Hi, we've been asked for a solar-powered lay-down weeding cart. Two people lie face down on it and weed by hand while it creeps along the rows. The buyer is a machinery dealer who sets up each cart for one organic vegetable grower, so row spacing and rider size change every time and must be adjustable in the yard with ordinary tools or none. Plan on 60 carts a year and about €7,000 to build one.

It carries two people plus 50 kg, 230 kg in all, at anything up to 1 km/h on soft soil, and climbs 6%. Electrics are 24 V with 250 W of drive, IP65, and it should last an 8-hour summer day without the mains. Wheelings are 400 mm wide, 1.5 m apart at the narrowest and 2.8 m at the widest. There is also a 550 mm unplanted path down the middle. Everywhere else, plants up to 450 mm tall must pass underneath when the riders are set high. Riders are 1.6 to 1.9 m tall and lie 700 to 1,000 mm apart, centre to centre, anywhere from 450 to 680 mm above the ground, in the shade. They must be able to stop it without getting up, and it has to stay put on a slope with the power off.

It lives in a polytunnel with a door 1.85 m wide and 1.7 m high, in a bay 3.7 m long. Keep it under 400 kg empty. Between fields it goes slowly along farm tracks behind a van with a 50 mm ball, 380 mm above the ground, that takes 150 kg of nose load. It needs a place for a 520 x 110 mm number plate.

# The design

**What the soil, the riders and the van ask**

- Driving: I allow 355 kg of cart and 230 kg of payload, 585 kg. Soft soil at 10% rolling resistance takes 574 N and a 6% climb adds 344 N. On a 340 mm wheel radius that is 195 N m on the level and 312 N m uphill.
- Riding: 1,130 N on each bed, or on one bed alone at its widest setting.
- Towing: the centre of mass lies about midway along the 2,700 mm wheelbase. The ball carries 355 x 1,350 / 3,600, about 130 kg.

**Decisions**

1. **Three wheels, with the front one driven and steered.** Four wheels on a stiff frame leave one in the air on rough soil, and need a second adjustable track. Driving the rear wheels would take two drives, each moving with the track. One front wheel runs in the unplanted path and needs one motor.

2. **Two rear sliders side by side.** The 2.8 m track needs 650 mm of travel a side. Two sliders end to end in one 1,160 mm sleeve could each be only 580 mm long, so they would fall out. Side by side, each is 1,226 mm long, travels 850 mm and keeps 300 mm engaged. Fully out, a wheel carries 1.43 kN about 990 mm from the last pin hole near the sleeve's mouth. That is 1.42 kN m on 13 cm³, or 110 MPa in S355. Drop legs put the wheels below a beam that clears the ground by 620 mm.

3. **Beds hung from an overhead spine.** Side frames low enough for a 450 mm lying height would stand in the crop and in the way of the arms. A 57 x 89 x 3 mm spine carries one central 57 mm square post instead. Beds and riders, 317 kg, put about 1.56 kN on the front wheel. Over 1.52 m that bends the spine with 2.4 kN m, about 120 MPa. One rider on a bed 565 mm off centre bends the post with 0.64 kN m, about 70 MPa at a pin hole.

4. **Height set by hand.** A sleeve slides on the post, with eleven pin holes 35 mm apart. A powered lift would spare the effort, but it adds an actuator, wiring and seals for a setting changed between crops. With €7,000 to build a cart, I left it out. The price is about 80 kg to hold up, beds empty, while the pin is drawn. A slip would drop them on someone, so a 250 kg lever hoist, whose brake holds the load, is hooked between an eye on the post's left gusset and one on the sleeve before the pin comes out. The eyes are 315 to 665 mm apart, so the hoist must close to under 300 mm between its hooks. It comes with the cart and stays in the yard.

5. **A cradle that adjusts to each rider.** Two 1,550 mm cross tubes tilt on an M16 bolt in bronze bushes, set by a threaded link. Each bed slides along them and is clamped by two nuts. Headrest and foot hoops slide in the bed rails, held by knobs.

6. **Controls that follow the beds down.** The control box sits between the riders on a lower beam whose top is at 407 mm. The cross tubes come down from about 630 to 283 mm, so a fixed beam would stop them. I hinge it at the rear and hang its nose on a pin in the sleeve through a slot at 59°. The nose drops about two thirds as far as the beds and stays about 100 mm off the ground.

7. **Drive.** 250 W at 2,400 rpm is 1.0 N m. A 150:1 gearbox and a 14:28 chain, at 87%, give 260 N m and 8 rpm. The chain lets the gearbox sit above the wheel, out of the soil. A 22 A limit caps the wheel at 440 N m, which puts 440 / 0.085 = 5.2 kN in a 12B chain that breaks at 29 kN. A 30 mm axle runs in two sealed flange bearings. The fork has open slots, so wheel, axle and bearings roll out rearward together.

8. **Tow with the drive wheel lifted.** On the ground at 10 km/h it would spin the motor at about 23,000 rpm. A folding drawbar on the fork lifts the tyre about 125 mm clear, and a stay locks the steering. The nose load, about 0.9 m ahead of the 50 mm 42CrMo4 stem, bends it with 1.1 kN m, or 90 MPa. Two 32010 taper bearings carry the stem.

9. **Steering within reach.** A bar through the fork slides 1,050 mm and pins every 50 mm, so riders steer by hand. Its front tip holds radio buttons, which need no cable on a sliding bar.

10. **Power and stopping.** A 375 W panel on the roof charges a 24 V 50 Ah battery. Emergency stop, key and motor thermal switch are in series; any of them drops the contactor and applies a spring brake. Each foot hoop has a pause pedal.

**Making 60 a year without moulds or castings**

- Frame, sliders, cradle and beds: mostly S355 tube, sawn, jig-drilled and welded. Telescoping sleeves need their inner seam cleared and keep about 2 mm of play, which knobs take out.
- Lugs, cheeks, fork and gussets: laser-cut plate. The cradle cheeks, link lugs and lower beam's ears leave 0.5 mm a side for weld error and coating.
- Head, front hub and tilt boss: turned, then finished to size after welding.
- Stem, axle and spindles: turned.
- Hoops: bent round tube. Cushion covers and roof sheets: cut coated fabric.
- Bought: wheels, rear hubs, bearings, gearmotor, chain, link, coupling, jockey wheel, battery, panel, enclosures, switches, lever hoist and chocks.

**Cables that have to move**

- The motor cable runs inside the front leg and loops behind the steering head.
- The control cable runs through the spine and coils inside the post, so it follows the height.
- Pedal leads are coiled where the foot hoops and the beds slide. Motor, panel, charger, control and pedal leads end in keyed plugs outside the boxes.

**Assembly and service**

1. Weld, finish the bores and coat.
2. Fit the head bearings, build the fork with wheel, drive and guard, and raise it into the head.
3. Add steering bar, stay and drawbar, then the rear carriers.
4. Slide the sleeve up the post; add cradle, link, lower beam and control box.
5. Clamp on the beds, fit the electrics and pull the cables.
6. Bolt on roof and panel, stow the jockey wheel and strap in the battery.

Jacking up the front, or hitching up on the jockey wheel, lifts the only braked wheel, so chock both rear ones first. A pair of chocks comes with each cart and travels in the van with the jack. For a puncture, jack up the front, remove the guard and the chain, undo the four bearing bolts, and roll the front wheel out.

**Against the brief**

- Cost: not shown. The bought parts and the shop's hours for 60 carts a year have to be priced before release. Stock tube, one motor and the hand-set height serve it.
- Payload 230 kg: met at rest in sliders, spine and post, at 120 MPa or less against 355. Fatigue at their pin holes and welds has to be worked out; the other joints, and ruts, to be tested. All of it is counted on the beds: the model has no rack for the 50 kg, and I have to ask the buyer where it rides.
- 1 km/h: not shown on soft soil. It is 1.03 km/h without wheel slip, which has to be measured; if slip takes it below 1, the larger motor must turn faster.
- 6% climb: missed on long climbs, met on short ones. It needs 312 N m against 260 rated and 440 peak, and the thermal switch ends a long one. A larger motor must give 312 / 260 x 1.0 = 1.2 N m plus a sixth in hand, or 1.4 N m, continuously, which at 1,700 rpm, or 0.73 km/h, is still 250 W, and must reach 2,400 rpm on the level. The 10% rolling resistance is a guess, to be measured on soft soil before the motor is chosen. Grip of about 0.33 is to be tested on wet soil.
- 24 V and 250 W: met. IP65: met by rating for the switches and charger. The boxes are drilled, and their cable gland, the gearmotor, the solar panel and the battery have no stated rating; all are to be tested, and sealed or replaced if they leak.
- 8-hour day: to be tested. Full speed on the level draws about 10 A, so the battery alone lasts 5 hours; the sun must supply the rest.
- Track: met, 1.5 to 3.2 m, with the wheels jacked. Drop legs reach 170 mm inboard of the wheel centres, inside the wheelings.
- Middle path: met while steering up to about 40°. With the wheel straight, the chain guard and its bolts reach 234 mm from centre; at sharper angles the tyre swings out of the path.
- 450 mm plants: met with the beds at 750 mm. The stowed jockey wheel clears 498 mm; a headrest hoop fully out and tilted fully head-down clears about 470 mm. At 680 mm that hoop clears only about 400 mm, and a foot hoop fully out and fully feet-down about 415 mm, so both need less tilt there.
- Rider height: missed with the beds low and close together, and to be tested elsewhere, with 350 mm of headrest and 290 mm of foot travel. Low and close, a headrest far out limits how far the front wheel can steer. That brings the tyre against a rider's head, so stops must keep the headrests out of its sweep at full lock. Where they go has to be worked out. Tall riders may then need more length, but the foot hoops fully out already end at the rear beam, so both headrest bands sit well forward, 140 mm from the front of their hoops. A band 95 mm further back would cost its rider that much length.
- Rider spacing: met, 600 to 1,130 mm.
- Lying height: met, 400 to 750 mm in steps of 35 mm. The two lowest holes lose some feet-down tilt.
- Shade: met over the body only with the sun overhead. The roof is 0.75 to 0.98 m above where the riders lie, so a sun at 45° from the side moves the shade that far and uncovers one of them. Deeper side sheets are needed. At the longest settings the head and feet lie beyond the roof sheet and rely on the front and rear flaps.
- Stopping while lying down: met, by a pedal at each rider's feet and the emergency stop between them. Holding on a slope: brake fitted, to be tested.
- Adjustment: met, by hand or with ordinary spanners; the track also needs a jack, and the height the hoist that comes with the cart.
- Door: met, 1.65 m wide and 1.48 m high. Bay: met, 3.33 m with the steering bar slid back.
- Under 400 kg: met on my count of about 355 kg, plus a few for the larger motor, though I aimed for 325; to be weighed.
- Towing: ball met; nose load about 130 kg, to be weighed. There are no springs or lamps, so it is for slow tracks only. The stem's 90 MPa is without jolts; its fatigue life at the 1 mm fillet must be calculated with them.
- Number plate: met, by a 520 x 120 mm holder on the rear beam.

The model that follows has no headrest stops, deeper side sheets or larger motor yet. I won't release it without all three, and no cart leaves without its hoist and chocks.

design.py (build123d, millimetres) builds the pieces and their assembly, and ends with product, the parts list, where each made piece names the folder of its shop programs. Part 1 of 5:

FILE: design.py
"""Two-person solar lay-down weeding cart. x runs rearward from the front axle; the riders' left is -y."""

import math
from collections import defaultdict, namedtuple

from build123d import *


def sin(degrees):
    return math.sin(math.radians(degrees))


def cos(degrees):
    return math.cos(math.radians(degrees))


def tan(degrees):
    return math.tan(math.radians(degrees))


# ---------------------------------------------------------------- stock

Section = namedtuple("Section", "kind w h wall")  # w along y, h along z; box corners are two walls in radius
Cut = namedtuple("Cut", "section length start end holes", defaults=(0, 0, ()))  # along x; start and end are bevels
Bore = namedtuple("Bore", "x face d through across chamfer", defaults=(False, 0, 0))
Bend = namedtuple("Bend", "angle radius")
FACES = {"+Y": (0, 1, 0), "-Y": (0, -1, 0), "+Z": (0, 0, 1), "-Z": (0, 0, -1)}

T15, T2, T3, T5, T6, T10, T12 = 1.52, 1.9, 3.04, 4.76, 6.35, 9.53, 12.7  # sheet and plate
CLOTH = 1
MAIN = Section("box", 57.15, 88.9, 3)
POST = Section("box", 57.15, 57.15, 3)
POST_SLEEVE = Section("box", 66.675, 66.675, 3.8)  # sleeves have their inner seam cleared and leave 2 of play for bow and coat, which the knobs take out
BEAM = Section("box", 76.2, 76.2, 3.6)
SLIDER = Section("box", 66.675, 66.675, 3)
DROP = Section("box", 69.85, 57.15, 3)
SQUARE = Section("box", 50.8, 50.8, 2.8)
KEEL = Section("box", 69.85, 50.8, 2.5)
YOKE = Section("box", 50.8, 57.15, 2.5)
TOW = Section("box", 25.4, 57.15, 2.5)
RAIL = Section("box", 34.925, 34.925, 2.2)
BAR = Section("box", 28.575, 28.575, 2.8)
BEARER = Section("box", 31.75, 50.8, 2.5)
CHANNEL = Section("channel", 50.8, 44.45, 3)
LIGHT = Section("box", 25.4, 25.4, 1.5)
HOOP = Section("tube", 28.575, 28.575, 2)
WING_TUBE = Section("tube", 19.05, 19.05, 2.2)
STAY = Section("tube", 22.225, 22.225, 2)
BUSH = Section("tube", 15.875, 15.875, 2.5)
EYE = Section("tube", 12.7, 12.7, 2.2)
HINGE_TUBE = Section("tube", 19.05, 19.05, 3.4)
PEG = Section("round", 12.7, 12.7, 0)
CLEAR = {3: 3.2, 4: 4.5, 5: 5.5, 6: 6.6, 8: 9, 10: 11, 12: 13, 14: 16, 16: 16.3}  # clearance holes
HEX = {5: (8, 3.5, 4.7, 6.2), 6: (10, 4, 5.2, 7), 8: (13, 5.3, 6.8, 9.2), 10: (16, 6.4, 8.4, 11.4), 12: (18, 7.5, 10.8, 14.4),
       14: (21, 8.8, 12.8, 17), 16: (24, 10, 14.8, 19.6), 20: (30, 12.5, 18, 24)}  # across flats, head, nut, lock nut
WASHER = {5: (5.3, 10, 1), 6: (6.4, 12, 1.6), 8: (8.4, 16, 1.6), 10: (10.5, 20, 2), 12: (13, 24, 2.5), 16: (17, 30, 3)}
LOCK_WASHER = {6: (6.5, 10.8, 1.8), 8: (8.7, 16.6, 2.5), 10: (10.7, 21, 2.5), 12: (13, 25.4, 3.4), 14: (15.2, 30.7, 3.4)}  # wedge-lock pairs
LARGE_WASHER, THICK_WASHER, CLAMP_NUT = (8.4, 24, 2), (8.4, 23, 4), (17, 0, 8, 11.5)  # DIN 9021 M8; DIN 6340 M8; DIN 982 M10 for a 17 mm spanner
WELD_NUT = {10: (17, 8), 12: (19, 10), 14: (22, 11), 20: (30, 14)}  # across flats, height
RIVET_NUT, CLINCH_HOLE = {5: (7, 11), 8: (11, 16)}, 5.4  # outside, length
PIVOT_HOLE = {8: 8.3, 12: 12.3}
FORK_PLAY = 0.5  # each side of what turns between two welded, coated plates
GROMMET_HOLE, VENT, INDEX_HOLE, LOCK_HOLE, SPRING_PIN = 20, 6, 12.5, 10.2, (6, 40)
PEG_LENGTH, PIN_LIFT, KNOB_STUD, CAP, PLUG_GRIP = 22, 10, 17, 3, 0.04
CRUSH_TUBE = Cut(EYE, LIGHT.h)  # welded through thin tubes where a bolt tightens on them
ROOF_SLEEVE = Cut(WING_TUBE, LIGHT.h)  # the same, with 3 of float round its bolt

# ---------------------------------------------------------------- frame

WHEELBASE, HALF_TRACK, TRACK_STROKE, CLEARANCE = 2700, 750, 850, 620  # each rear wheel slides out by TRACK_STROKE
FRONT_R, REAR_R = 340, 273.5
SPINE_Z, LEG_ANGLE, LEG_FOOT_Z = 1364.5, 45, 828  # the leg's centre line meets the steering axis at LEG_FOOT_Z
SPINE_TOP, SPINE_UNDER = SPINE_Z + MAIN.h / 2, SPINE_Z - MAIN.h / 2
KNEE_X = (SPINE_Z - LEG_FOOT_Z) / tan(LEG_ANGLE)
HEAD_D, HEAD_Z, HEAD_LENGTH, HEAD_BORE = 95.25, 769, 194, 73  # the head and its bearings
LEG_START = (HEAD_D / 2, LEG_FOOT_Z + HEAD_D / 2 * tan(LEG_ANGLE))
BEAM_Z, BEAM_TOP, BEAM_HALF = CLEARANCE + BEAM.h / 2, CLEARANCE + BEAM.h, 580
REAR_LEAN, REAR_LEG_X, REAR_LEG_Y, HEADER_HALF = 21, 2705, 544, 572
REAR_LEG_RISE = SPINE_UNDER - BEAM_TOP - T5
HEADER_X = REAR_LEG_X - REAR_LEG_RISE * tan(REAR_LEAN)
POST_X, GUSSET_HALF, GUSSET_DEPTH, POST_CABLE_Z = 1520, 122, 90, 1262
POST_FOOT_Z, POST_BEVEL = 510, 50  # its foot slopes, to clear the slot pin and still reach the lower knob
SOCKET_Y, SOCKET_LENGTH, SOCKET_KNOB, FORK_SOCKET = 270, 100, 70, (-20, 160)  # jockey wheel sockets on the rear beam and the fork
PLATE_SCREW_X, PLATE_SCREW_Y = 92, 60  # number plate holder, from the rear axle
PLATE_SIZE = (520, 110)  # European number plate

# ---------------------------------------------------------------- fork and drive

CROWN_TOP, CROWN_X, FORK_HALF, STEER = 755, (-170, 70), 100, 80  # the fork's crown and width
FORK_OUT = FORK_HALF + T6
STEM_D, STEM_SPIGOT, STEM_LAND, STEM_THREAD, STEM_FILLET = 50, 40, 60, 20, 1  # 90 MPa under the 1100 N m of towing or of a stalled wheel
HEAD_BEARING, HEAD_SEAL = (STEM_D, 80, 20), (STEM_LAND, 85, 8)  # 32010 taper roller bearing and its lip seal
SEAL_SEAT, CUP_SEAT = 9, 30  # depths from each end of the head
CONE_Z = (HEAD_Z + CUP_SEAT - HEAD_BEARING[2], HEAD_Z + HEAD_LENGTH - CUP_SEAT + HEAD_BEARING[2])
STEM_CAP_HUB, STEM_CAP_HEIGHT = 11, 17
STOP_REACH, STOP_LENGTH, TONGUE_Z, TONGUE_WIDTH = 70, 44, 788, 50  # two pegs on the crown meet a tongue on the head
AXLE_D, HUB_HALF, HUB_D, WHEEL_PCD, WHEEL_BOLTS = 30, 45, 56.8, 100, 4  # 4 x 100 wheel fixing with a 57 pilot
FLANGE_BEARING_PITCH, INSERT_START, INSERT_WIDTH, SPROCKET_HUB = 117, 2, 38, 60  # UCFL206 and the sprockets' hubs
DROPOUT = 42  # the wheel rolls out rearward with its axle and bearings; a cover under each bearing shuts the slot
BEARING_Y = FORK_OUT + T15
INSERT_END = BEARING_Y + INSERT_START + INSERT_WIDTH
AXLE_ENDS = (-(INSERT_END + SPROCKET_HUB - 1), INSERT_END - 1)
AXLE_KEY = (8, 7, 4)  # DIN 6885: wide, high, sunk
HUB_KEY_LENGTH, SPROCKET_KEY_LENGTH = 70, 56  # they bear the 440 N m of a stalled wheel
KEY_GRIP = 0.02  # P9 keyways
KEY_Y = (0, -(INSERT_END + (SPROCKET_HUB - 1) / 2))
CHAIN_PITCH, CHAIN_LINKS, SMALL_TEETH, LARGE_TEETH, CHAIN_LEAN, CHAIN_INSET = 19.05, 76, 14, 28, 15, 11  # 12B-1
SMALL_R, LARGE_R = (teeth * CHAIN_PITCH / (2 * math.pi) for teeth in (SMALL_TEETH, LARGE_TEETH))
CHAIN_FREE = CHAIN_PITCH * (CHAIN_LINKS - (SMALL_TEETH + LARGE_TEETH) / 2)
CHAIN_SPAN = (CHAIN_FREE + math.sqrt(CHAIN_FREE**2 - 8 * (LARGE_R - SMALL_R) ** 2)) / 4
GEARBOX_AT = (-CHAIN_SPAN * sin(CHAIN_LEAN), CHAIN_SPAN * cos(CHAIN_LEAN))  # from the axle
GEARBOX_RATIO, MOTOR_RPM, GEARBOX_BOLT, GEARBOX_NOSE, TENSION_SLOT = 150, 2400, 38, 62, 12  # gearmotor
GEARBOX_DEPTH, GEARBOX_HALF, GEAR_R = 110, 68, 52
BRACKET_WIDTH, BRACKET_FOOT, BRACKET_BEND, BRACKET_CORNER, BRACKET_HOLES = 124, 32, 7, 8, ((14, -16), (14, 44))  # holds the gearbox's inner face against the chain's pull
JACK_SCREW_Y, JACK_SCREW = -78, 45  # lifts the gearbox to tension the chain
GUARD_R, GUARD_DEPTH, GUARD_POSTS = (96, 72), 120, (150, 390)  # chain guard
SEAM = 0.4  # gap where the ends of a band meet

BAR_Z, BAR_RISE, BAR_ENDS, BAR_TIP, BAR_SLEEVE_ENDS = 719, 4, (-846, 728), 60, (-255, 150)
BAR_TRAVEL, BAR_PITCH, BAR_PIN, BAR_KNOBS, BAR_LOCK, BAR_EYE = (-500, 550), 50, 115, (-215, 125), 343, -555  # the bar slides back to the riders' hands; its sleeve and pin
BAR_DRAIN = 30  # underneath, from the low end: rain comes in at the index holes
BAR_STOPS = (BAR_SLEEVE_ENDS[0] - BAR_TRAVEL[1] - SPRING_PIN[0] / 2, BAR_SLEEVE_ENDS[1] - BAR_TRAVEL[0] + SPRING_PIN[0] / 2)
STAY_PIVOT, STAY_TAIL, STAY_Y, SWING = (230, 947), 19, 26, 90  # a forked stay straddles the bar to lock the steering for towing
STAY_WEB, LOCK_PIN_LENGTH = (95, 195), 80  # its web and its lock pin
STAY_EYE = Cut(Section("tube", 15.875, 15.875, 1.8), 2 * STAY_Y + STAY.w + 4)  # one eye through both legs, between two lugs
STAY_LUG_FACE, STAY_LUG_ENDS = STAY_EYE.length / 2 + WASHER[12][2], (-44, 26)
STAY_FOOT = (BAR_LOCK * cos(BAR_RISE), BAR_Z + BAR_LOCK * sin(BAR_RISE))
STAY_LENGTH = math.dist(STAY_PIVOT, STAY_FOOT)
STAY_ANGLE = math.degrees(math.atan2(STAY_FOOT[1] - STAY_PIVOT[1], STAY_FOOT[0] - STAY_PIVOT[0]))
STAY_PEG = (STAY.w + PEG.w) / 2
CLIP_AT = (214, 1005)

TOW_PIVOT_X, TOW_LEAN, TOW_ARM_HALF, TOW_TAIL, TOW_ARM_LENGTH, TOW_PLAY = -188, 8, 30, 82, 262, 0.3  # the drawbar stands folded up
TOW_SWING = 92  # lowered, it points 10 degrees down, so that the ball of a van or tractor lifts the driven wheel 125 clear and carries 130 kg
TOW_BOLTS, TOW_SPARE, TOW_LOCK, TOW_PEG, TOW_BUSH_D = (147, 230), 102, 62, 200, 20
TOW_LEG_ENDS, NOSE_END, COUPLING_BOLTS, BALL_AT, BALL_D = (120, 430), 620, (535, 595), 720, 50  # the coupling for a 50 mm tow ball
NOSE_DRAIN = 8  # from the yoke, on the side that is lowest whether the drawbar is up or down
SAFETY_EYE, SAFETY_LOOP, ROPE_D = (604, 40), (185, 100), 6  # a wire rope holds the cart if the coupling lets go
LOCK_BLADE, LOCK_REACH, LOCK_SLOT, LOCK_EYE, LINCH_HOLE = 20, 33, (10.2, 20.6), 24, 6.5  # a plate through each arm locks the drawbar up or down

# ---------------------------------------------------------------- carriage, cradle and beds

BED_TOP, BED_TOP_RANGE, HEIGHT_PITCH = 715, (400, 750), 35  # index holes in the post
HEIGHT_TRAVEL = tuple(z - BED_TOP for z in BED_TOP_RANGE)
SLEEVE_ENDS, HEIGHT_PIN_Z, HEIGHT_KNOBS = (445, 1156), 1000, (805, 1020)
LIFT_EYES, LIFT_REACH, LIFT_HOLE = (1320, 970), 70, 22  # a lever hoist between the post's gusset and the sleeve holds the beds while the pin is out
STOP_SCREW_Z, POST_SLOT = 1060, 11  # a screw in the sleeve runs in a slot of the post, whose end is the lower stop
BED_TILT, TILT, CROSS_Z = 3, 10, -63  # the beds are set 3 degrees feet-down; cradle sizes count from the tilt pivot
CROSS_CORNER = 2 * SQUARE.wall
CROSS_SWING = (SQUARE.w / 2 - CROSS_CORNER) * cos(TILT) + (SQUARE.h / 2 - CROSS_CORNER - CROSS_Z) * sin(TILT) + CROSS_CORNER
PIVOT = (POST_X - POST_SLEEVE.h / 2 - CROSS_SWING, 686)  # head-down, the front cross tube stops on the sleeve
PIVOT_HALF, PIVOT_BOSS_D, PIVOT_BORE, PIVOT_FLANGE = POST_SLEEVE.w / 2 + T6, 31.75, 22, 2  # boss and bushes
CHEEK_Y = PIVOT_HALF + PIVOT_FLANGE + FORK_PLAY
LINK_TOP, LINK_FOOT, LINK_EYE = (1596, 1095), (385, 8), 25  # the foot is on the cradle
LINK_LUG_Y = LINK_EYE / 2 + FORK_PLAY
LINK_END = (PIVOT[0] + LINK_FOOT[0] * cos(BED_TILT) + LINK_FOOT[1] * sin(BED_TILT), PIVOT[1] - LINK_FOOT[0] * sin(BED_TILT) + LINK_FOOT[1] * cos(BED_TILT))
LINK_LENGTH = math.dist(LINK_TOP, LINK_END)
LINK_ANGLE = math.degrees(math.atan2(LINK_END[1] - LINK_TOP[1], LINK_END[0] - LINK_TOP[0]))
CROSS_AT, CROSS_HALF, END_BAR_LAND = (0, LINK_FOOT[0]), 775, 6  # both rails of a bed lie on the cross tubes at its widest setting
CROSS_TOP, CROSS_UNDER = CROSS_Z + SQUARE.h / 2, CROSS_Z - SQUARE.h / 2
TILT_STOP_Z = -58
TILT_STOP_X = (POST_X + POST_SLEEVE.h / 2 - PIVOT[0] + BUSH.w / 2 - TILT_STOP_Z * sin(TILT)) / cos(TILT)
KEEL_Z, KEEL_ENDS, KEEL_PIVOT, KEEL_OVERHANG, KEEL_APEX, KEEL_GAP = 382, (1585, 2860), (2650, 578), 25, 11, 58  # the lower beam carries the control box; its hinge
KEEL_TOP = KEEL_Z + KEEL.h / 2
# The beam's nose hangs on a pin in the sleeve, by a steep slot: it drops two thirds as far as the beds, and stays 100 above the ground
# At the two lowest holes the beam leaves the cradle less than its full feet-down tilt.
FOOT_PIN_Z, SLOT_PIN, SLOT_ANGLE, SLOT_RUN = 462, (12, 80), 59, (-119, 7)  # foot sizes count from the pin
FOOT_LOBE, FOOT_BOLTS, FOOT_TIES = (62, 20, 30), ((-40, 3), (40, 3)), ((-135, -49), (-172, -77), (-185, -50))
FOOT_HALF = KEEL.w / 2 + T6

BED_Y, SIDE_TRAVEL, RAIL_Y, RAIL_ENDS = 375, (-75, 190), 180, (-535, 755)  # the frame under each cushion
RAIL_Z, DECK_Z = CROSS_TOP + RAIL.h / 2, CROSS_TOP + RAIL.h
BEARER_GAP = 3  # the bearers hang between the cross tubes with this much room a side
BEARER_X = (CROSS_AT[0] + (SQUARE.w + BEARER.w) / 2 + BEARER_GAP, CROSS_AT[1] - (SQUARE.w + BEARER.w) / 2 - BEARER_GAP)
CLAMP_GAP = 1  # a sleeve round each clamp stud ends this far above the channel, so the nut grips the cross tubes but crushes nothing
CHANNEL_ENDS, STRAP_X, STRAP_WIDTH, TEE_Y, HOOP_KNOBS = (-28, 420), (-370, 600), 38, 110, (-440, 660)
PAD_ENDS, PAD_WIDTH, PAD_TOP, PAD_RIM, PAD_EDGE, PAD_RAMPS, BORDER_DROP = (-540, 760), 450, 38, -5, 16, (62, 36), 35
PLY, FOAM_ENDS, FOAM_BEVELS, FOAM_CHAMFER, TEE_HOLE = 9, (-515, 748), (60, 52), 12, 7.5  # inside the cushion
HOOP_R, HEAD_HOOP_X, FOOT_HOOP_X, HOOP_STOP, STOP_PIN_D = 2 * HOOP.w, -1040, 915, 130, 6.35
HEAD_TRAVEL, FOOT_TRAVEL = (-150, 200), (-40, 250)  # in, out
HEAD_HOOP_LENGTH = HOOP_STOP - STOP_PIN_D / 2 + HEAD_TRAVEL[0] - HEAD_HOOP_X
FOOT_HOOP_LENGTH = FOOT_HOOP_X - HOOP_STOP - STOP_PIN_D / 2 + FOOT_TRAVEL[0]
HEADREST_WIDTH, HEADREST_X, HEADREST_CLOTH = 160, -900, 2
PEDAL_X, PEDAL_PLATE, PEDAL_SCREW = 855, (90, 2 * RAIL_Y + 10), 28  # a pause pedal on each foot hoop

# ---------------------------------------------------------------- rear carriers

SLIDER_ENDS, TRACK_PIN_Y, TRACK_KNOB_Y, TRACK_PITCH = (-570, 656), 410, 475, 50  # inside the track sleeves
DROP_Y, DROP_TOP, DROP_TAIL = BEAM_HALF + DROP.w / 2, BEAM_Z - SLIDER.h / 2, 45
DROP_LEAN = math.degrees(math.atan2(BEAM.w / 2, DROP_TOP - REAR_R))
DROP_REACH = math.hypot(BEAM.w / 2, DROP_TOP - REAR_R)
# Hub sizes count outward from the wheel's middle plane
INNER_BEARING, OUTER_BEARING, HUB_SEAL = (30, 62, 17.25), (20, 47, 15.25), (40, 65, 7)  # 30206, 30204
HUB_ENDS, INNER_CONE, OUTER_CONE, WHEEL_OFFSET, DISC = (-44, 58), -35, 44, 30, 4
WHEEL_SEAT = 17  # mouth of the cone seats in a rear rim
CASTLE_NUT = (24, 19, 13)  # DIN 935 M16: across flats, height, floor of the slots
SPINDLE_SHANK, SPINDLE_END, SPINDLE_CENTRE, SPLIT_PIN_D = 35, 70, 4, 4
SPLIT_PIN_Z = OUTER_CONE + WASHER[16][2] + (CASTLE_NUT[1] + CASTLE_NUT[2]) / 2

# ---------------------------------------------------------------- roof

ROOF_TOP, ROOF_HALF, ROOF_FRONT = SPINE_TOP + LIGHT.h, 575, 540
ROOF_BARS = (ROOF_FRONT + LIGHT.w / 2, 1275, 1825, HEADER_X)  # the frame under the roof sheet
ROOF_REAR = HEADER_X + LIGHT.w / 2
ROOF_BOLTS = (*((x, 0) for x in ROOF_BARS[:3]), (HEADER_X, -400), (HEADER_X, 400))
PANEL, PANEL_X, PANEL_PAD, PAD_SIZE, PAD_HOLE = (1755, 1038, 35), 1527, 5, (40, 60), 14
END_CLAMP, CLAMP_FLOOR, CLAMP_WALL, CLAMP_LIP = (40, 25), 23, 3, 8  # stock end clamps grip the panel's frame from above
PANEL_STUBS, STUB_LENGTH, PANEL_BOLT_Y = (725, 2375), 70, (PANEL[1] + END_CLAMP[1]) / 2  # stubs on the rails carry its ends
PANEL_BOLTS = tuple((x, side * PANEL_BOLT_Y) for x in sorted(PANEL_STUBS + ROOF_BARS[1:3]) for side in (-1, 1))
PANEL_LEAD = (1010, 90)
TARP_HALF, LAP, TARP_HOLE = 590, 30, 15
WING_PIVOT, WING_ENDS, WING_REACH, WING_R, WING_TAIL, WING_DROOP = (601, 1411), (600, 2418), 209, 120, 20, 18
WING_PEG = (WING_TUBE.w + PEG.w) / 2
FRICTION_STACK = T3 + LARGE_WASHER[2]  # a steel disc and a nylon washer at each pivot
WING_HEM = (Bend(225, WING_TUBE.w / 2), WING_TUBE.w / 2 / tan(45 / 2) - 0.3)  # its end is welded back to the sheet
WING_EDGE, STRIP_LAP, STRIP_FOLD, STRIP_RADII, STRIP_INSET = 10, 20, 120, (7, 2), 22  # a strip joins each side sheet to the roof sheet; its fold opens as the hoop is let down
FLAP_DROP, FLAP_BEND, ROLL_R, ROLL_TIE_Y, ROLL_SLOT = 308, 2, 31, 400, (24, 10)
FRONT_FLAP_PATH = (LAP, Bend(-LEG_ANGLE, FLAP_BEND), FLAP_DROP, Bend(180, ROLL_R), 3, Bend(180, 27), 3, Bend(180, 23), 3, Bend(150, 19), 3)  # rolled up and tied
REAR_FLAP_PATH = (LAP, Bend(REAR_LEAN - 90, 24), 590, Bend(180, 16), 2, Bend(150, 12), 2)  # hangs evenly behind the legs
BUNGEE_X, BUNGEE_D, TIE_NOTCH = 2284, 5, (32, 10)

# ---------------------------------------------------------------- battery and electrics

TRAY_Z, TRAY_ENDS, TRAY_HALF, TRAY_LIP, TRAY_TAB, TRAY_BEND = 1216, (688, 927), 210, 19, 120, 3
TRAY_BACK, TRAY_WALL = 44, 162  # its far side is folded up to carry the drive box
HANGER_HEIGHT, HANGER_BOLTS, HANGER_X = 25, (364, 400, 436), 929
HANGER_TOP_BOLT = HANGER_X + 16  # clear of the tray's wall
BATTERY, BATTERY_Y, STRAP_AT, WEBBING = (240, 166, 180), -126, 832, (25, 1.5)
TRAY_X = sum(TRAY_ENDS) / 2
DRIVE_BOX, DRIVE_BOX_RISE, DRIVE_BOX_FEET, DRIVE_BOX_BOSSES = (230, 160, 110), 100, (80, 45), (88, 38)  # its lid faces the open side
BOX_WALL, BOX_LID, BOX_BOSS, BOX_INSERT, BOX_SCREW_INSET, SEAL_DEPTH, SEAL_SQUEEZE = 3, 14, 13, 8, 9, 1.5, 0.4
CHASSIS = (186, 142)
BOARD, BOARD_AT, BOARD_HOLE_INSET, STANDOFF, STANDOFF_HOLE = (90, 60, 1.6), (-34, 36), 4, 10, 4.2  # inside the drive box
BOARD_PLUGS = {"supply": (-27, -23), "brake": (-12, -23), "controller": (6, -23), "contactor": (25, -23), "control box": (-14, 23), "receiver": (20, 23)}
BOARD_HOLES = tuple((sx * (BOARD[0] / 2 - BOARD_HOLE_INSET), sy * (BOARD[1] / 2 - BOARD_HOLE_INSET)) for sx in (-1, 1) for sy in (-1, 1))
Module = namedtuple("Module", "at size ways")  # on the chassis plate, with a screw ear at each end and a row of terminals
EAR = 6
CONTROLLER, CONTACTOR = Module((-22, -38), (86, 56, 32), 9), Module((62, -14), (32, 34, 48), 4)
FUSE_BLOCK, RECEIVER = Module((62, -56), (32, 26, 34), 5), Module((54, 56), (36, 22, 14), 3)
MODULES = (CONTROLLER, CONTACTOR, FUSE_BLOCK, RECEIVER)
TERMINAL_STRIP = Module((0, 0), (64, 20, 18), 12)  # in the control box
CONVERTER, CONVERTER_X = (104, 76, 40), 1110  # solar charger on the far side of the spine
GLAND, POWER_SHELL, SIGNAL_SHELL, SOCKET_DEPTH, PLUG_LENGTH = 16, 20, 16, 12, 52  # keyed round connectors
SHELLS = {"Motor": POWER_SHELL, "Panel": POWER_SHELL, "Charger": POWER_SHELL, "Control": SIGNAL_SHELL, "Pedal": SIGNAL_SHELL}
PORT_Z, ISOLATOR_AT = 72, (40, 70)
DRIVE_PORTS = {"Battery": (-1, -40), "Motor": (-1, 0), "Panel": (1, -40), "Charger": (1, 0), "Control": (1, 40)}  # end of the box, and place along it
CONTROL_BOX, CONTROL_AT, CONTROL_FEET = (112, 160, 113), (1323, 438), (25, 58)
CONTROL_PORTS, CONTROL_PORT_Z = (("Control", -30), ("Pedal", 0), ("Pedal", 30)), 32
OPERATORS = {"Emergency stop": (22, -42), "Speed dial": (-28, -42), "Key switch": (22, 42), "Direction switch": (-28, 42), "USB socket": (0, 0)}
OPERATOR_D, OPERATOR_DEPTH, ISOLATOR_DEPTH = 22, 38, 30
SPINE_CABLE_X, LEG_CABLE_IN, LEG_CABLE_OUT = (1000, 1340), 596, 326  # grommets; the one by the post is in the spine's side, where bending is least
MOTOR_CABLE, CONTROL_CABLE, PEDAL_LEAD, CLIP_STRIP, CLIP_REACH = 10, 7, 5, 1.5, 14  # cables and their P-clips
FOOT_CLIP, CHEEK_CLIP, LEAD_Y = (-150, -101), (300, -44), 70


# ---------------------------------------------------------------- ways of building

BASE = (Align.CENTER, Align.CENTER, Align.MIN)


def outline(*corners):
    """A sketch through corners (x, y) or (x, y, radius)."""
    with BuildSketch() as sketch:
        Polygon(*[corner[:2] for corner in corners], align=None)
        for x, y, *radius in corners:
            if radius:
                fillet(sketch.vertices().sort_by_distance((x, y, 0))[0], radius[0])
    return sketch.sketch


def turn(x, y, degrees):
    return x * cos(degrees) - y * sin(degrees), x * sin(degrees) + y * cos(degrees)


def profile(section):
    kind, w, h, wall = section
    with BuildSketch() as sketch:
        if kind == "box":
            RectangleRounded(w, h, 2 * wall)
            RectangleRounded(w - 2 * wall, h - 2 * wall, wall, mode=Mode.SUBTRACT)
        elif kind == "channel":
            Rectangle(w, h, align=(Align.CENTER, Align.MIN))
            with Locations((0, wall)):
                Rectangle(w - 2 * wall, h, align=(Align.CENTER, Align.MIN), mode=Mode.SUBTRACT)
        else:
            Circle(w / 2)
            if wall:
                Circle(w / 2 - wall, mode=Mode.SUBTRACT)
    return sketch.sketch


def mouth(section, bore):
    """Where a bore enters a tube, and how deep it goes."""
    side = Vector(FACES[bore.face])
    width = section.w if side.Y else section.h
    across = Vector(0, 0, bore.across) if side.Y else Vector(0, bore.across, 0)
    at = Vector(bore.x, 0, 0) + across + side * (0 if section.kind == "channel" else width / 2)
    return at, side, (width if bore.through else section.wall) + 2


def sawn(cut):
    """A length of stock along x, with its bevelled ends and drilled holes."""
    with BuildPart() as tube:
        with BuildSketch(Plane.YZ.offset(-cut.section.h)):
            add(profile(cut.section))
        extrude(amount=cut.length + 2 * cut.section.h)
        split(bisect_by=Plane((0, 0, 0), z_dir=(cos(cut.start), 0, -sin(cut.start))), keep=Keep.TOP)
        split(bisect_by=Plane((cut.length, 0, 0), z_dir=(cos(cut.end), 0, -sin(cut.end))), keep=Keep.BOTTOM)
        for bore in cut.holes:
            at, side, depth = mouth(cut.section, bore)
            with Locations(Plane(at, z_dir=side)):
                Hole(bore.d / 2, depth)
            if bore.chamfer:
                far = at - side * (cut.section.w if side.Y else cut.section.h)
                with Locations(Plane(at, z_dir=side), Plane(far, z_dir=-side)):
                    Cone(bore.d / 2, bore.d / 2 + bore.chamfer, bore.chamfer, align=(Align.CENTER, Align.CENTER, Align.MAX), mode=Mode.SUBTRACT)
    return tube.part


def turned(*corners):
    """A solid of revolution about z, through corners (r, z) or (r, z, radius)."""
    with BuildPart() as solid:
        with BuildSketch(Plane.XZ):
            add(outline(*corners))
        revolve(axis=Axis.Z)
    return solid.part


def ring(bore, outside, z0, z1):
    return turned((bore / 2, z0), (outside / 2, z0), (outside / 2, z1), (bore / 2, z1))


def centre_hole(d, z):
    return turned((0, z), (d / 2, z), (0, z - d / 2 / tan(30)))


def folded(thickness, width, path):
    """A strip that starts along x with its underside on z = 0 and follows straights and bends; positive bends fold up."""
    under, heading, up = Vector(0, 0), 0, lambda degrees: Vector(-sin(degrees), cos(degrees))
    with BuildPart() as strip:
        with BuildSketch(Plane.XZ):
            with BuildLine():
                Line(under, under + up(0) * thickness)
                for step in path:
                    if isinstance(step, Bend):
                        reach = step.radius + thickness if step.angle > 0 else -step.radius
                        centre = under + up(heading) * reach
                        for skin in (reach, reach - thickness):
                            ThreePointArc(*[centre - up(heading + step.angle * part) * skin for part in (0, 0.5, 1)])
                        heading += step.angle
                        under = centre - up(heading) * reach
                    else:
                        ahead = Vector(cos(heading), sin(heading)) * step
                        for skin in (under, under + up(heading) * thickness):
                            Line(skin, skin + ahead)
                        under += ahead
                Line(under, under + up(heading) * thickness)
            make_face()
        extrude(amount=width / 2, both=True)
    return strip.part


def bent_hoop(section, span, leg, radius):
    """A U of round tube: its back lies along y through the origin and its legs point along x."""
    with BuildPart() as hoop:
        with BuildLine() as path:
            FilletPolyline((leg, -span / 2), (0, -span / 2), (0, span / 2), (leg, span / 2), radius=radius)
        with BuildSketch(Plane((leg, -span / 2, 0), z_dir=(-1, 0, 0))):
            add(profile(section))
        sweep(path=path.line)
    return hoop.part


def hexagon(flats, z0, z1):
    """A hexagon with chamfered corners; its flats face y."""
    corner = flats / math.sqrt(3)
    edge = 0.4 * (corner - flats / 2)
    with BuildPart() as prism:
        with BuildSketch(Plane.XY.offset(z0)):
            RegularPolygon(corner, 6)
        extrude(amount=z1 - z0)
        add(turned((0, z0), (0.51 * flats, z0), (corner + 0.1, z0 + edge), (corner + 0.1, z1 - edge), (0.51 * flats, z1), (0, z1)), mode=Mode.INTERSECT)
    return prism.part


def corners(x, y):
    return [(sx * x, sy * y) for sx in (-1, 1) for sy in (-1, 1)]


def ears(module):
    return [(module.at[0] + side * (module.size[0] / 2 + EAR), module.at[1]) for side in (-1, 1)]


# ---------------------------------------------------------------- frame pieces

def on_leg(x, z):
    """A point of the side view, along and across the front leg."""
    return turn(x - LEG_START[0], z - LEG_START[1], -LEG_ANGLE)


def leg_bore(x, z, d, **how):
    along, across = on_leg(x, z)
    return Bore(along, "-Y", d, across=across, **how)


FRONT_LEG = Cut(MAIN, on_leg(KNEE_X, SPINE_Z)[0], LEG_ANGLE, LEG_ANGLE / 2, (
    *(leg_bore(x, TRAY_Z + HANGER_HEIGHT / 2, RIVET_NUT[8][0], through=True) for x in HANGER_BOLTS),
    leg_bore(*CLIP_AT, RIVET_NUT[5][0]), Bore(LEG_CABLE_IN, "-Z", GROMMET_HOLE), Bore(LEG_CABLE_OUT, "-Y", GROMMET_HOLE)))
SPINE = Cut(MAIN, HEADER_X - MAIN.w / 2 - KNEE_X, -LEG_ANGLE / 2, 0, (
    *(Bore(x - KNEE_X, "+Z", RIVET_NUT[8][0]) for x in ROOF_BARS[:3]), Bore(HANGER_TOP_BOLT - KNEE_X, "-Y", RIVET_NUT[8][0], True),
    *(Bore(CONVERTER_X - KNEE_X + side * (CONVERTER[0] / 2 + EAR), "+Y", RIVET_NUT[5][0]) for side in (-1, 1)),
    *(Bore(x - KNEE_X, face, GROMMET_HOLE) for x, face in zip(SPINE_CABLE_X, ("-Z", "-Y")))))
HEADER = Cut(MAIN, 2 * HEADER_HALF, holes=tuple(Bore(HEADER_HALF + y, "+Z", RIVET_NUT[8][0]) for _, y in ROOF_BOLTS[3:]))
REAR_LEG = Cut(SQUARE, REAR_LEG_RISE / cos(REAR_LEAN), REAR_LEAN, REAR_LEAN, (Bore(REAR_LEG_RISE, "+Z", VENT),))
CENTRE_POST = Cut(POST, SPINE_UNDER - POST_FOOT_Z, 0, -POST_BEVEL, (
    Bore(SPINE_UNDER - POST_CABLE_Z, "-Z", GROMMET_HOLE),
    *(Bore(SPINE_UNDER - HEIGHT_PIN_Z - rise, "+Y", INDEX_HOLE) for rise in range(HEIGHT_TRAVEL[0], HEIGHT_TRAVEL[1] + 1, HEIGHT_PITCH))))
POST_SLOT_ENDS = (SPINE_UNDER - STOP_SCREW_Z - HEIGHT_TRAVEL[1] - 2, SPINE_UNDER - STOP_SCREW_Z - HEIGHT_TRAVEL[0] - (POST_SLOT - 10) / 2)
TRACK_SLEEVE = Cut(BEAM, 2 * BEAM_HALF, holes=(Bore(BEAM_HALF + TRACK_PIN_Y, "+Z", INDEX_HOLE), Bore(BEAM_HALF + TRACK_KNOB_Y, "+Z", CLEAR[10])))
JOCKEY_SOCKET = Cut(SQUARE, SOCKET_LENGTH, holes=(Bore(SOCKET_KNOB, "+Z", CLEAR[10]),))
STOP_PEG = Cut(PEG, PEG_LENGTH)
HEAD_BORE_PROFILE = ((HEAD_SEAL[1] / 2 + 0.8, 0), (HEAD_SEAL[1] / 2, 1), (HEAD_SEAL[1] / 2, SEAL_SEAT), (HEAD_BEARING[1] / 2 + 0.5, SEAL_SEAT),
                     (HEAD_BEARING[1] / 2 - 0.01, SEAL_SEAT + 1), (HEAD_BEARING[1] / 2 - 0.01, CUP_SEAT), (HEAD_BORE / 2, CUP_SEAT))
PLATE_HOLDER_PATH = (32, Bend(90, 2), PLATE_SIZE[1] + 10)
PLATE_HOLDER_SCREW = 12
STAY_LUG_TOP = -on_leg(*STAY_PIVOT)[1] - MAIN.h / 2 - T6


def make_spine():
    return sawn(SPINE)


def make_front_leg():
    return sawn(FRONT_LEG)


def make_header():
    return sawn(HEADER)


def make_rear_leg():
    return sawn(REAR_LEG)


def make_centre_post():
    with BuildPart() as post:
        add(sawn(CENTRE_POST))
        with BuildSketch(Plane.XY.offset(POST.h / 2)):
            with Locations((sum(POST_SLOT_ENDS) / 2, 0)):
                SlotCenterToCenter(POST_SLOT_ENDS[1] - POST_SLOT_ENDS[0], POST_SLOT)
        extrude(amount=-POST.wall, mode=Mode.SUBTRACT)
    return post.part


def make_track_sleeve():
    return sawn(TRACK_SLEEVE)


def make_jockey_socket():
    return sawn(JOCKEY_SOCKET)


def make_stop_peg():
    return sawn(STOP_PEG)


def make_crush_tube():
    return sawn(CRUSH_TUBE)


def make_head_tube():
    """A seal seat and a cup seat at each end."""
    return turned((HEAD_D / 2, HEAD_LENGTH), (HEAD_D / 2, 0), *HEAD_BORE_PROFILE, *[(r, HEAD_LENGTH - z) for r, z in HEAD_BORE_PROFILE[::-1]])


def make_head_cheek():
    """Bridges from the side of the leg to the round head; its origin is the start of the leg."""
    front = math.sqrt(HEAD_D**2 - MAIN.w**2) / 2 - HEAD_D / 2
    with BuildPart() as cheek:
        extrude(outline((front, -56), (0, -52, 10), (*turn(110, -34, LEG_ANGLE), 10), (*turn(110, 34, LEG_ANGLE), 10), (4, 52, 10), (front, 52)), T5)
    return cheek.part


def make_stop_tongue():
    """About the steering axis; it points rearward from the head."""
    half, tip = TONGUE_WIDTH / 2, STOP_REACH + 12
    with BuildPart() as tongue:
        extrude(outline((0, -half), (tip, -half, 6), (tip, half, 6), (0, half)), T10)
        Hole(HEAD_D / 2)
    return tongue.part


def make_post_gusset():
    """Its tail is the carriage's upper stop; its origin is the top of the post."""
    tail, half = SLEEVE_ENDS[1] + HEIGHT_TRAVEL[1] - SPINE_UNDER, POST.h / 2 - 8
    with BuildPart() as gusset:
        extrude(outline((-GUSSET_HALF, 40, 6), (-GUSSET_HALF, 0, 6), (-half, -GUSSET_DEPTH, 10), (-half, tail), (half, tail),
                        (half, -GUSSET_DEPTH, 10), (GUSSET_HALF, 0, 6), (GUSSET_HALF, 40, 6)), T5)
    return gusset.part


def make_lift_eye():
    """About the middle of its welded edge; x points away from the post."""
    tip = LIFT_REACH + LIFT_HOLE
    with BuildPart() as eye:
        extrude(outline((0, -35), (tip, -20, 16), (tip, 20, 16), (0, 35)), T6)
        with Locations((LIFT_REACH, 0)):
            Hole(LIFT_HOLE / 2)
    return eye.part


def make_leg_saddle():
    """Ties the two track sleeves together under a rear leg."""
    with BuildPart() as saddle:
        with BuildSketch():
            RectangleRounded(2 * BEAM.w - 24, SQUARE.w + 14, 6)
        extrude(amount=T5)
    return saddle.part


def make_centre_saddle():
    with BuildPart() as saddle:
        extrude(outline((-64, -80, 8), (106, -80, 8), (106, 80, 8), (-64, 80, 8)), T5)
        with Locations(*[(PLATE_SCREW_X, side * PLATE_SCREW_Y) for side in (-1, 1)]):
            Hole(CLEAR[6] / 2)
    return saddle.part


def make_number_plate_holder():
    with BuildPart() as holder:
        add(folded(T2, PLATE_SIZE[0], PLATE_HOLDER_PATH))
        with Locations(*[(PLATE_HOLDER_SCREW, side * PLATE_SCREW_Y) for side in (-1, 1)]):
            Hole(CLEAR[6] / 2)
    return holder.part


def make_beam_ear():
    """Carries the lower beam's hinge under both track sleeves."""
    top = CLEARANCE - KEEL_PIVOT[1]
    with BuildPart() as ear:
        extrude(outline((-18, top), (-28, -26, 22), (24, -26, 24), (112, top - 12, 6), (112, top)), T6)
        Hole(PIVOT_HOLE[12] / 2)
    return ear.part


def make_stay_lug():
    """Its origin is the lock stay's pivot, and x runs up the leg."""
    with BuildPart() as lug:
        extrude(outline((STAY_LUG_ENDS[0], STAY_LUG_TOP), (-38, -28, 12), (16, -22, 14), (STAY_LUG_ENDS[1], STAY_LUG_TOP)), T5)
        Hole(PIVOT_HOLE[12] / 2)
    return lug.part


def make_stay_base():
    """Carries both lugs under the leg."""
    with BuildPart() as base:
        with BuildSketch():
            with Locations((sum(STAY_LUG_ENDS) / 2, 0)):
                RectangleRounded(STAY_LUG_ENDS[1] - STAY_LUG_ENDS[0] + 12, 2 * (STAY_LUG_FACE + T5 + 6), 5)
        extrude(amount=T6)
    return base.part


# ---------------------------------------------------------------- fork pieces

STEM_SEAT = (CONE_Z[0] - CROWN_TOP, CONE_Z[1] - CROWN_TOP - 2)
STEM_END = CONE_Z[1] - CROWN_TOP + STEM_CAP_HEIGHT + HEX[20][3] + 4
STEM_COLLAR_D, STEM_COLLAR, STEM_RELIEF, STEM_CENTRE = 68, 12, (16.4, 6), 6
STEM_PROFILE = ((STEM_THREAD / 2 - 1.8, STEM_END), (STEM_THREAD / 2, STEM_END - 1.8), (STEM_THREAD / 2, STEM_SEAT[1]),
                (STEM_D / 2 - 1, STEM_SEAT[1]), (STEM_D / 2 - 0.005, STEM_SEAT[1] - 1), (STEM_D / 2 - 0.005, STEM_SEAT[0], STEM_FILLET),
                (STEM_LAND / 2 - 0.8, STEM_SEAT[0]), (STEM_LAND / 2, STEM_SEAT[0] - 1.5), (STEM_LAND / 2, STEM_COLLAR), (STEM_COLLAR_D / 2, STEM_COLLAR))
STEM_FOOT_PROFILE = ((STEM_SPIGOT / 2 - 1, 3 - T12), (STEM_SPIGOT / 2, 4 - T12), (STEM_SPIGOT / 2, 0), (STEM_COLLAR_D / 2, 0))
STEM_CAP_D, STEM_CAP_BORE = 94, 20.5
STEM_CAP_PROFILE = ((STEM_LAND / 2 - 0.8, 0), (STEM_LAND / 2, 1.5), (STEM_LAND / 2, STEM_CAP_HUB), (STEM_CAP_D / 2 - 0.5, STEM_CAP_HUB),
                    (STEM_CAP_D / 2, STEM_CAP_HUB + 0.5), (STEM_CAP_D / 2, STEM_CAP_HEIGHT))
STEERING_STOP = Cut(Section("round", 25.4, 25.4, 0), STOP_LENGTH)
BAR_SLEEVE = Cut(RAIL, BAR_SLEEVE_ENDS[1] - BAR_SLEEVE_ENDS[0], holes=(
    Bore(BAR_PIN - BAR_SLEEVE_ENDS[0], "+Z", INDEX_HOLE), *(Bore(x - BAR_SLEEVE_ENDS[0], "-Y", CLEAR[10]) for x in BAR_KNOBS)))
STEERING_BAR = Cut(BAR, BAR_ENDS[1] - BAR_ENDS[0], holes=(
    *(Bore(BAR_PIN - slide - BAR_ENDS[0], "+Z", INDEX_HOLE) for slide in range(BAR_TRAVEL[0], BAR_TRAVEL[1] + 1, BAR_PITCH)),
    *(Bore(x - BAR_ENDS[0], "-Y", SPRING_PIN[0], True) for x in BAR_STOPS), Bore(BAR_EYE - BAR_ENDS[0], "-Y", LOCK_HOLE, True),
    *(Bore(x - BAR_ENDS[0], "-Y", INDEX_HOLE, True) for x in (BAR_LOCK, BAR_LOCK - BAR_TRAVEL[1])), Bore(BAR_DRAIN, "-Z", VENT)))
LOCK_STAY = Cut(STAY, STAY_TAIL + STAY_LENGTH + 17, holes=(Bore(STAY_TAIL, "-Y", STAY_EYE.section.w, True), Bore(STAY_TAIL + STAY_LENGTH, "-Y", LOCK_HOLE, True)))
BRACKET_RISE, BRACKET_ROOT = FRONT_R + GEARBOX_AT[1] - CROWN_TOP, BRACKET_BEND + T5
BRACKET_PATH = (BRACKET_FOOT, Bend(90, BRACKET_BEND), round(BRACKET_RISE + GEARBOX_HALF - BRACKET_ROOT))
BRACKET_TOE_Y = GEARBOX_DEPTH - FORK_HALF + BRACKET_ROOT + BRACKET_FOOT
BRACKET_BOLTS = [(GEARBOX_AT[0] + across, BRACKET_TOE_Y - along) for along, across in BRACKET_HOLES]
GEARBOX_HOLES = [turn(x, y, CHAIN_LEAN) for x, y in corners(GEARBOX_BOLT, GEARBOX_BOLT)]
AXLE_SPACER = Cut(Section("tube", 38.1, 38.1, 3.8), BEARING_Y + INSERT_START - HUB_HALF)
GUARD_POST = Cut(Section("tube", 12.7, 12.7, 3), GUARD_DEPTH)
AXLE_TAP = (10, 22, 28)  # thread, its depth, drilled depth
HUB_KEYWAY = AXLE_D / 2 + 3.3
GUARD_SPLAY = math.degrees(math.asin((GUARD_R[0] - GUARD_R[1]) / CHAIN_SPAN))
GUARD_STRAIGHT = CHAIN_SPAN * cos(GUARD_SPLAY)
GUARD_PATH = ((GUARD_STRAIGHT - SEAM) / 2, Bend(180 - 2 * GUARD_SPLAY, GUARD_R[1]), GUARD_STRAIGHT, Bend(180 + 2 * GUARD_SPLAY, GUARD_R[0]), (GUARD_STRAIGHT - SEAM) / 2)


def on_chain(along, across=0):
    """A point of the fork plate, along and across the line from the axle to the gearbox."""
    return turn(along, across, 90 + CHAIN_LEAN)


def on_tow(along, across=0, lowered=False):
    """A point of the fork plate, along and across the drawbar."""
    x, z = turn(along, across, 90 + TOW_LEAN + lowered * TOW_SWING)
    return TOW_PIVOT_X + x, z


def fork_plate(drive_side):
    """About the axle. The front strip carries the drawbar; on the drive side the plate rises to carry the gearbox."""
    top, lobe, head, (gx, gz) = CROWN_TOP - FRONT_R, GUARD_R[0] + 3, GUARD_R[1] + 6, GEARBOX_AT
    mast = ((gx + 110, top, 8), (gx + 64, gz + head, 60), (gx - head, gz + head, 70), (gx - head, top, 8)) if drive_side else ()
    with BuildPart() as plate:
        with BuildSketch():
            add(outline((-274, top, 30), (*on_tow(-228, 32), 10), (*on_tow(-228, -32), 10), (-140, -lobe, 20), (lobe, -lobe, lobe - 4), (CROWN_X[1] + 6, top, 5), *mast))
            with Locations((lobe, 0)):
                SlotCenterToCenter(2 * lobe, DROPOUT, mode=Mode.SUBTRACT)
            with Locations(on_chain(FLANGE_BEARING_PITCH / 2), on_chain(-FLANGE_BEARING_PITCH / 2)):
                Circle(CLEAR[14] / 2, mode=Mode.SUBTRACT)
            with Locations(on_tow(0)):
                Circle(CLEAR[12] / 2, mode=Mode.SUBTRACT)
            for lowered in (False, True):
                with Locations(on_tow(-TOW_LOCK, 0, lowered)):
                    Rectangle(*LOCK_SLOT[::-1], rotation=90 + TOW_LEAN + lowered * TOW_SWING, mode=Mode.SUBTRACT)
            with Locations(on_tow(-192)):
                Circle(8, mode=Mode.SUBTRACT)
            if drive_side:
                with Locations(GEARBOX_AT):
                    SlotCenterToCenter(TENSION_SLOT, GEARBOX_NOSE + 1, rotation=90 + CHAIN_LEAN, mode=Mode.SUBTRACT)
                with Locations(*[on_chain(CHAIN_SPAN + a, b) for a, b in corners(GEARBOX_BOLT, GEARBOX_BOLT)]):
                    SlotCenterToCenter(TENSION_SLOT, CLEAR[8], rotation=90 + CHAIN_LEAN, mode=Mode.SUBTRACT)
                with Locations(*map(on_chain, GUARD_POSTS)):
                    Circle(6 / 2, mode=Mode.SUBTRACT)
        extrude(amount=T6)
    return plate.part


def make_drive_plate():
    return fork_plate(True)


def make_lock_side_plate():
    return fork_plate(False)


def make_dropout_cover():
    """About the axle; x runs through the bearing's two bolts."""
    with BuildPart() as cover:
        Cylinder(GUARD_R[0] - 2, T15, align=BASE)
        Hole(DROPOUT / 2)
        with GridLocations(FLANGE_BEARING_PITCH, 0, 2, 1):
            Hole(CLEAR[14] / 2)
    return cover.part


def make_crown():
    with BuildPart() as crown:
        extrude(outline(*[(x, side * FORK_HALF) for x, side in zip((*CROWN_X, *CROWN_X[::-1]), (-1, -1, 1, 1))]), T12)
        Hole((STEM_SPIGOT + 0.3) / 2)
        with Locations(*BRACKET_BOLTS):
            Hole(8 / 2)
        with Locations((GEARBOX_AT[0], JACK_SCREW_Y)):
            Hole(10 / 2)
    return crown.part


def make_gearbox_bracket():
    """Its foot lies along x; the slots in its upright run with those of the drive plate."""
    with BuildPart() as bracket:
        add(folded(T5, BRACKET_WIDTH, BRACKET_PATH))
        fillet(bracket.edges().filter_by(Axis.X).group_by(Axis.Z)[-1], BRACKET_CORNER)
        with Locations(*BRACKET_HOLES):
            Hole(CLEAR[8] / 2)
        with BuildSketch(Plane.YZ.offset(BRACKET_FOOT + BRACKET_BEND)):
            with Locations(*[(x, BRACKET_RISE + z) for x, z in GEARBOX_HOLES]):
                SlotCenterToCenter(TENSION_SLOT, CLEAR[8], rotation=90 + CHAIN_LEAN)
        extrude(amount=T5, mode=Mode.SUBTRACT)
    return bracket.part


def make_sleeve_hanger():
    """Joins the sloping bar sleeve to the underside of the crown."""
    top, (x0, x1) = CROWN_TOP - T12 - BAR_Z, CROWN_X
    with BuildPart() as hanger:
        extrude(outline((x0 + 5, top), (x0 + 5, x0 * tan(BAR_RISE) - 4, 5), (x1 - 5, x1 * tan(BAR_RISE) - 4, 5), (x1 - 5, top)), T5)
    return hanger.part


def make_stem():
    with BuildPart() as stem:
        add(turned((0, STEM_END), *STEM_PROFILE, *STEM_FOOT_PROFILE[::-1], (0, STEM_FOOT_PROFILE[0][1])))
        add(ring(STEM_RELIEF[0], STEM_THREAD + 1, STEM_SEAT[1], STEM_SEAT[1] + STEM_RELIEF[1]), mode=Mode.SUBTRACT)
        add(centre_hole(STEM_CENTRE, STEM_END), mode=Mode.SUBTRACT)
    return stem.part


def make_stem_cap():
    return turned((STEM_CAP_BORE / 2, 0), *STEM_CAP_PROFILE, (STEM_CAP_BORE / 2, STEM_CAP_HEIGHT))


def make_steering_stop():
    return sawn(STEERING_STOP)


def make_bar_sleeve():
    return sawn(BAR_SLEEVE)


def make_steering_bar():
    return sawn(STEERING_BAR)


def make_lock_stay():
    return sawn(LOCK_STAY)


def make_stay_eye():
    return sawn(STAY_EYE)


def make_stay_web():
    with BuildPart() as web:
        Box(STAY_WEB[1] - STAY_WEB[0], 2 * STAY_Y - STAY.w, T3, align=BASE)
    return web.part


def make_axle_spacer():
    return sawn(AXLE_SPACER)


def make_guard_post():
    return sawn(GUARD_POST)


def make_front_axle():
    """Along z, with its keyways toward x and a tapped hole in each end."""
    (z0, z1), r, (thread, deep, drilled) = AXLE_ENDS, AXLE_D / 2 - 0.005, AXLE_TAP
    core = (thread - 1.5) / 2
    end = [(0, drilled + core / tan(59)), (core, drilled), (core, deep), (thread / 2, deep), (thread / 2, 0), (r - 1, 0), (r, 1)]
    with BuildPart() as axle:
        add(turned(*[(x, z0 + z) for x, z in end], *[(x, z1 - z) for x, z in end[::-1]]))
        with BuildSketch(Plane.YZ.offset(AXLE_D / 2 - AXLE_KEY[2])):
            for at, length in zip(KEY_Y, (HUB_KEY_LENGTH, SPROCKET_KEY_LENGTH)):
                with Locations((0, at)):
                    SlotOverall(length, AXLE_KEY[0] - KEY_GRIP, rotation=90)
        extrude(amount=AXLE_KEY[1], mode=Mode.SUBTRACT)
    return axle.part

def make_front_hub():
    bore, r = AXLE_D / 2 + 0.01, HUB_D / 2
    half = [(bore, HUB_HALF - 1), (bore + 1, HUB_HALF), (r - 1, HUB_HALF), (r, HUB_HALF - 1)]
    with BuildPart() as hub:
        add(turned(*half, *[(x, -z) for x, z in half[::-1]]))
        Box(HUB_KEYWAY, AXLE_KEY[0], 2 * HUB_HALF, align=(Align.MIN, Align.CENTER, Align.CENTER), mode=Mode.SUBTRACT)
    return hub.part


def make_hub_flange():
    with BuildPart() as flange:
        Cylinder(WHEEL_PCD / 2 + 18, T12, align=BASE)
        Hole((HUB_D + 0.3) / 2)
        with PolarLocations(WHEEL_PCD / 2, WHEEL_BOLTS, 45):
            Hole(12 / 2)
    return flange.part


def make_guard_band():
    return folded(T15, GUARD_DEPTH, GUARD_PATH)


def make_guard_cover():
    large, small = (r + T15 / 2 for r in GUARD_R)
    rim = lambda centre, r, degrees: (centre + r * cos(degrees), r * sin(degrees))
    with BuildPart() as cover:
        with BuildSketch():
            with BuildLine():
                back = ThreePointArc(*[rim(0, large, a) for a in (90 - GUARD_SPLAY, 180, GUARD_SPLAY - 90)])
                nose = ThreePointArc(*[rim(CHAIN_SPAN, small, a) for a in (GUARD_SPLAY - 90, 0, 90 - GUARD_SPLAY)])
                Line(back @ 1, nose @ 0)
                Line(nose @ 1, back @ 0)
            make_face()
        extrude(amount=T15)
        with Locations(*[(x, 0) for x in GUARD_POSTS]):
            Hole(CLEAR[6] / 2)
    return cover.part


# ---------------------------------------------------------------- drawbar pieces

TOW_ARM_Y = FORK_OUT + TOW_PLAY
WELD_CHAMFER = 1.5  # takes the weld round each spacer and sleeve, which is dressed flush
TOW_HALF = TOW_ARM_Y + T12 + TOW.w
DRAWBAR_LEG = Cut(TOW, TOW_LEG_ENDS[1] - TOW_LEG_ENDS[0], holes=tuple(Bore(x - TOW_LEG_ENDS[0], "-Y", BUSH.w, True, chamfer=WELD_CHAMFER) for x in TOW_BOLTS))
DRAWBAR_YOKE = Cut(YOKE, 2 * TOW_HALF)
NOSE_START = TOW_LEG_ENDS[1] + YOKE.w
DRAWBAR_NOSE = Cut(SQUARE, NOSE_END - NOSE_START, holes=(
    *(Bore(x - NOSE_START, "-Y", HINGE_TUBE.w, True, chamfer=WELD_CHAMFER) for x in COUPLING_BOLTS), Bore(NOSE_DRAIN, "+Z", VENT)))
LEG_SPACER, NOSE_SPACER = Cut(BUSH, TOW.w), Cut(HINGE_TUBE, SQUARE.w)
TOW_BUSH_LENGTH, TOW_BUSH_FLANGE = T12 + 2 * TOW_PLAY, (34, 4)
TOW_BUSH_PROFILE = ((TOW_BUSH_D / 2 - 0.5, 0), (TOW_BUSH_D / 2, 0.5), (TOW_BUSH_D / 2, TOW_BUSH_LENGTH), (TOW_BUSH_FLANGE[0] / 2, TOW_BUSH_LENGTH),
                    (TOW_BUSH_FLANGE[0] / 2, TOW_BUSH_LENGTH + TOW_BUSH_FLANGE[1]))


def make_drawbar_arm():
    with BuildPart() as arm:
        extrude(outline((-TOW_TAIL, -TOW_ARM_HALF, 18), (TOW_ARM_LENGTH, -TOW_ARM_HALF, 8), (TOW_ARM_LENGTH, TOW_ARM_HALF, 8), (-TOW_TAIL, TOW_ARM_HALF, 18)), T12)
        Hole((TOW_BUSH_D + 0.3) / 2)
        with Locations((TOW_SPARE, 0)):
            Hole(CLEAR[12] / 2)
        with Locations(*[(x, 0) for x in TOW_BOLTS]):
            Hole(10 / 2)
        with Locations((-TOW_LOCK, 0)):
            Box(*LOCK_SLOT[::-1], 3 * T12, mode=Mode.SUBTRACT)
    return arm.part


def make_drawbar_leg():
    return sawn(DRAWBAR_LEG)


def make_drawbar_yoke():
    return sawn(DRAWBAR_YOKE)
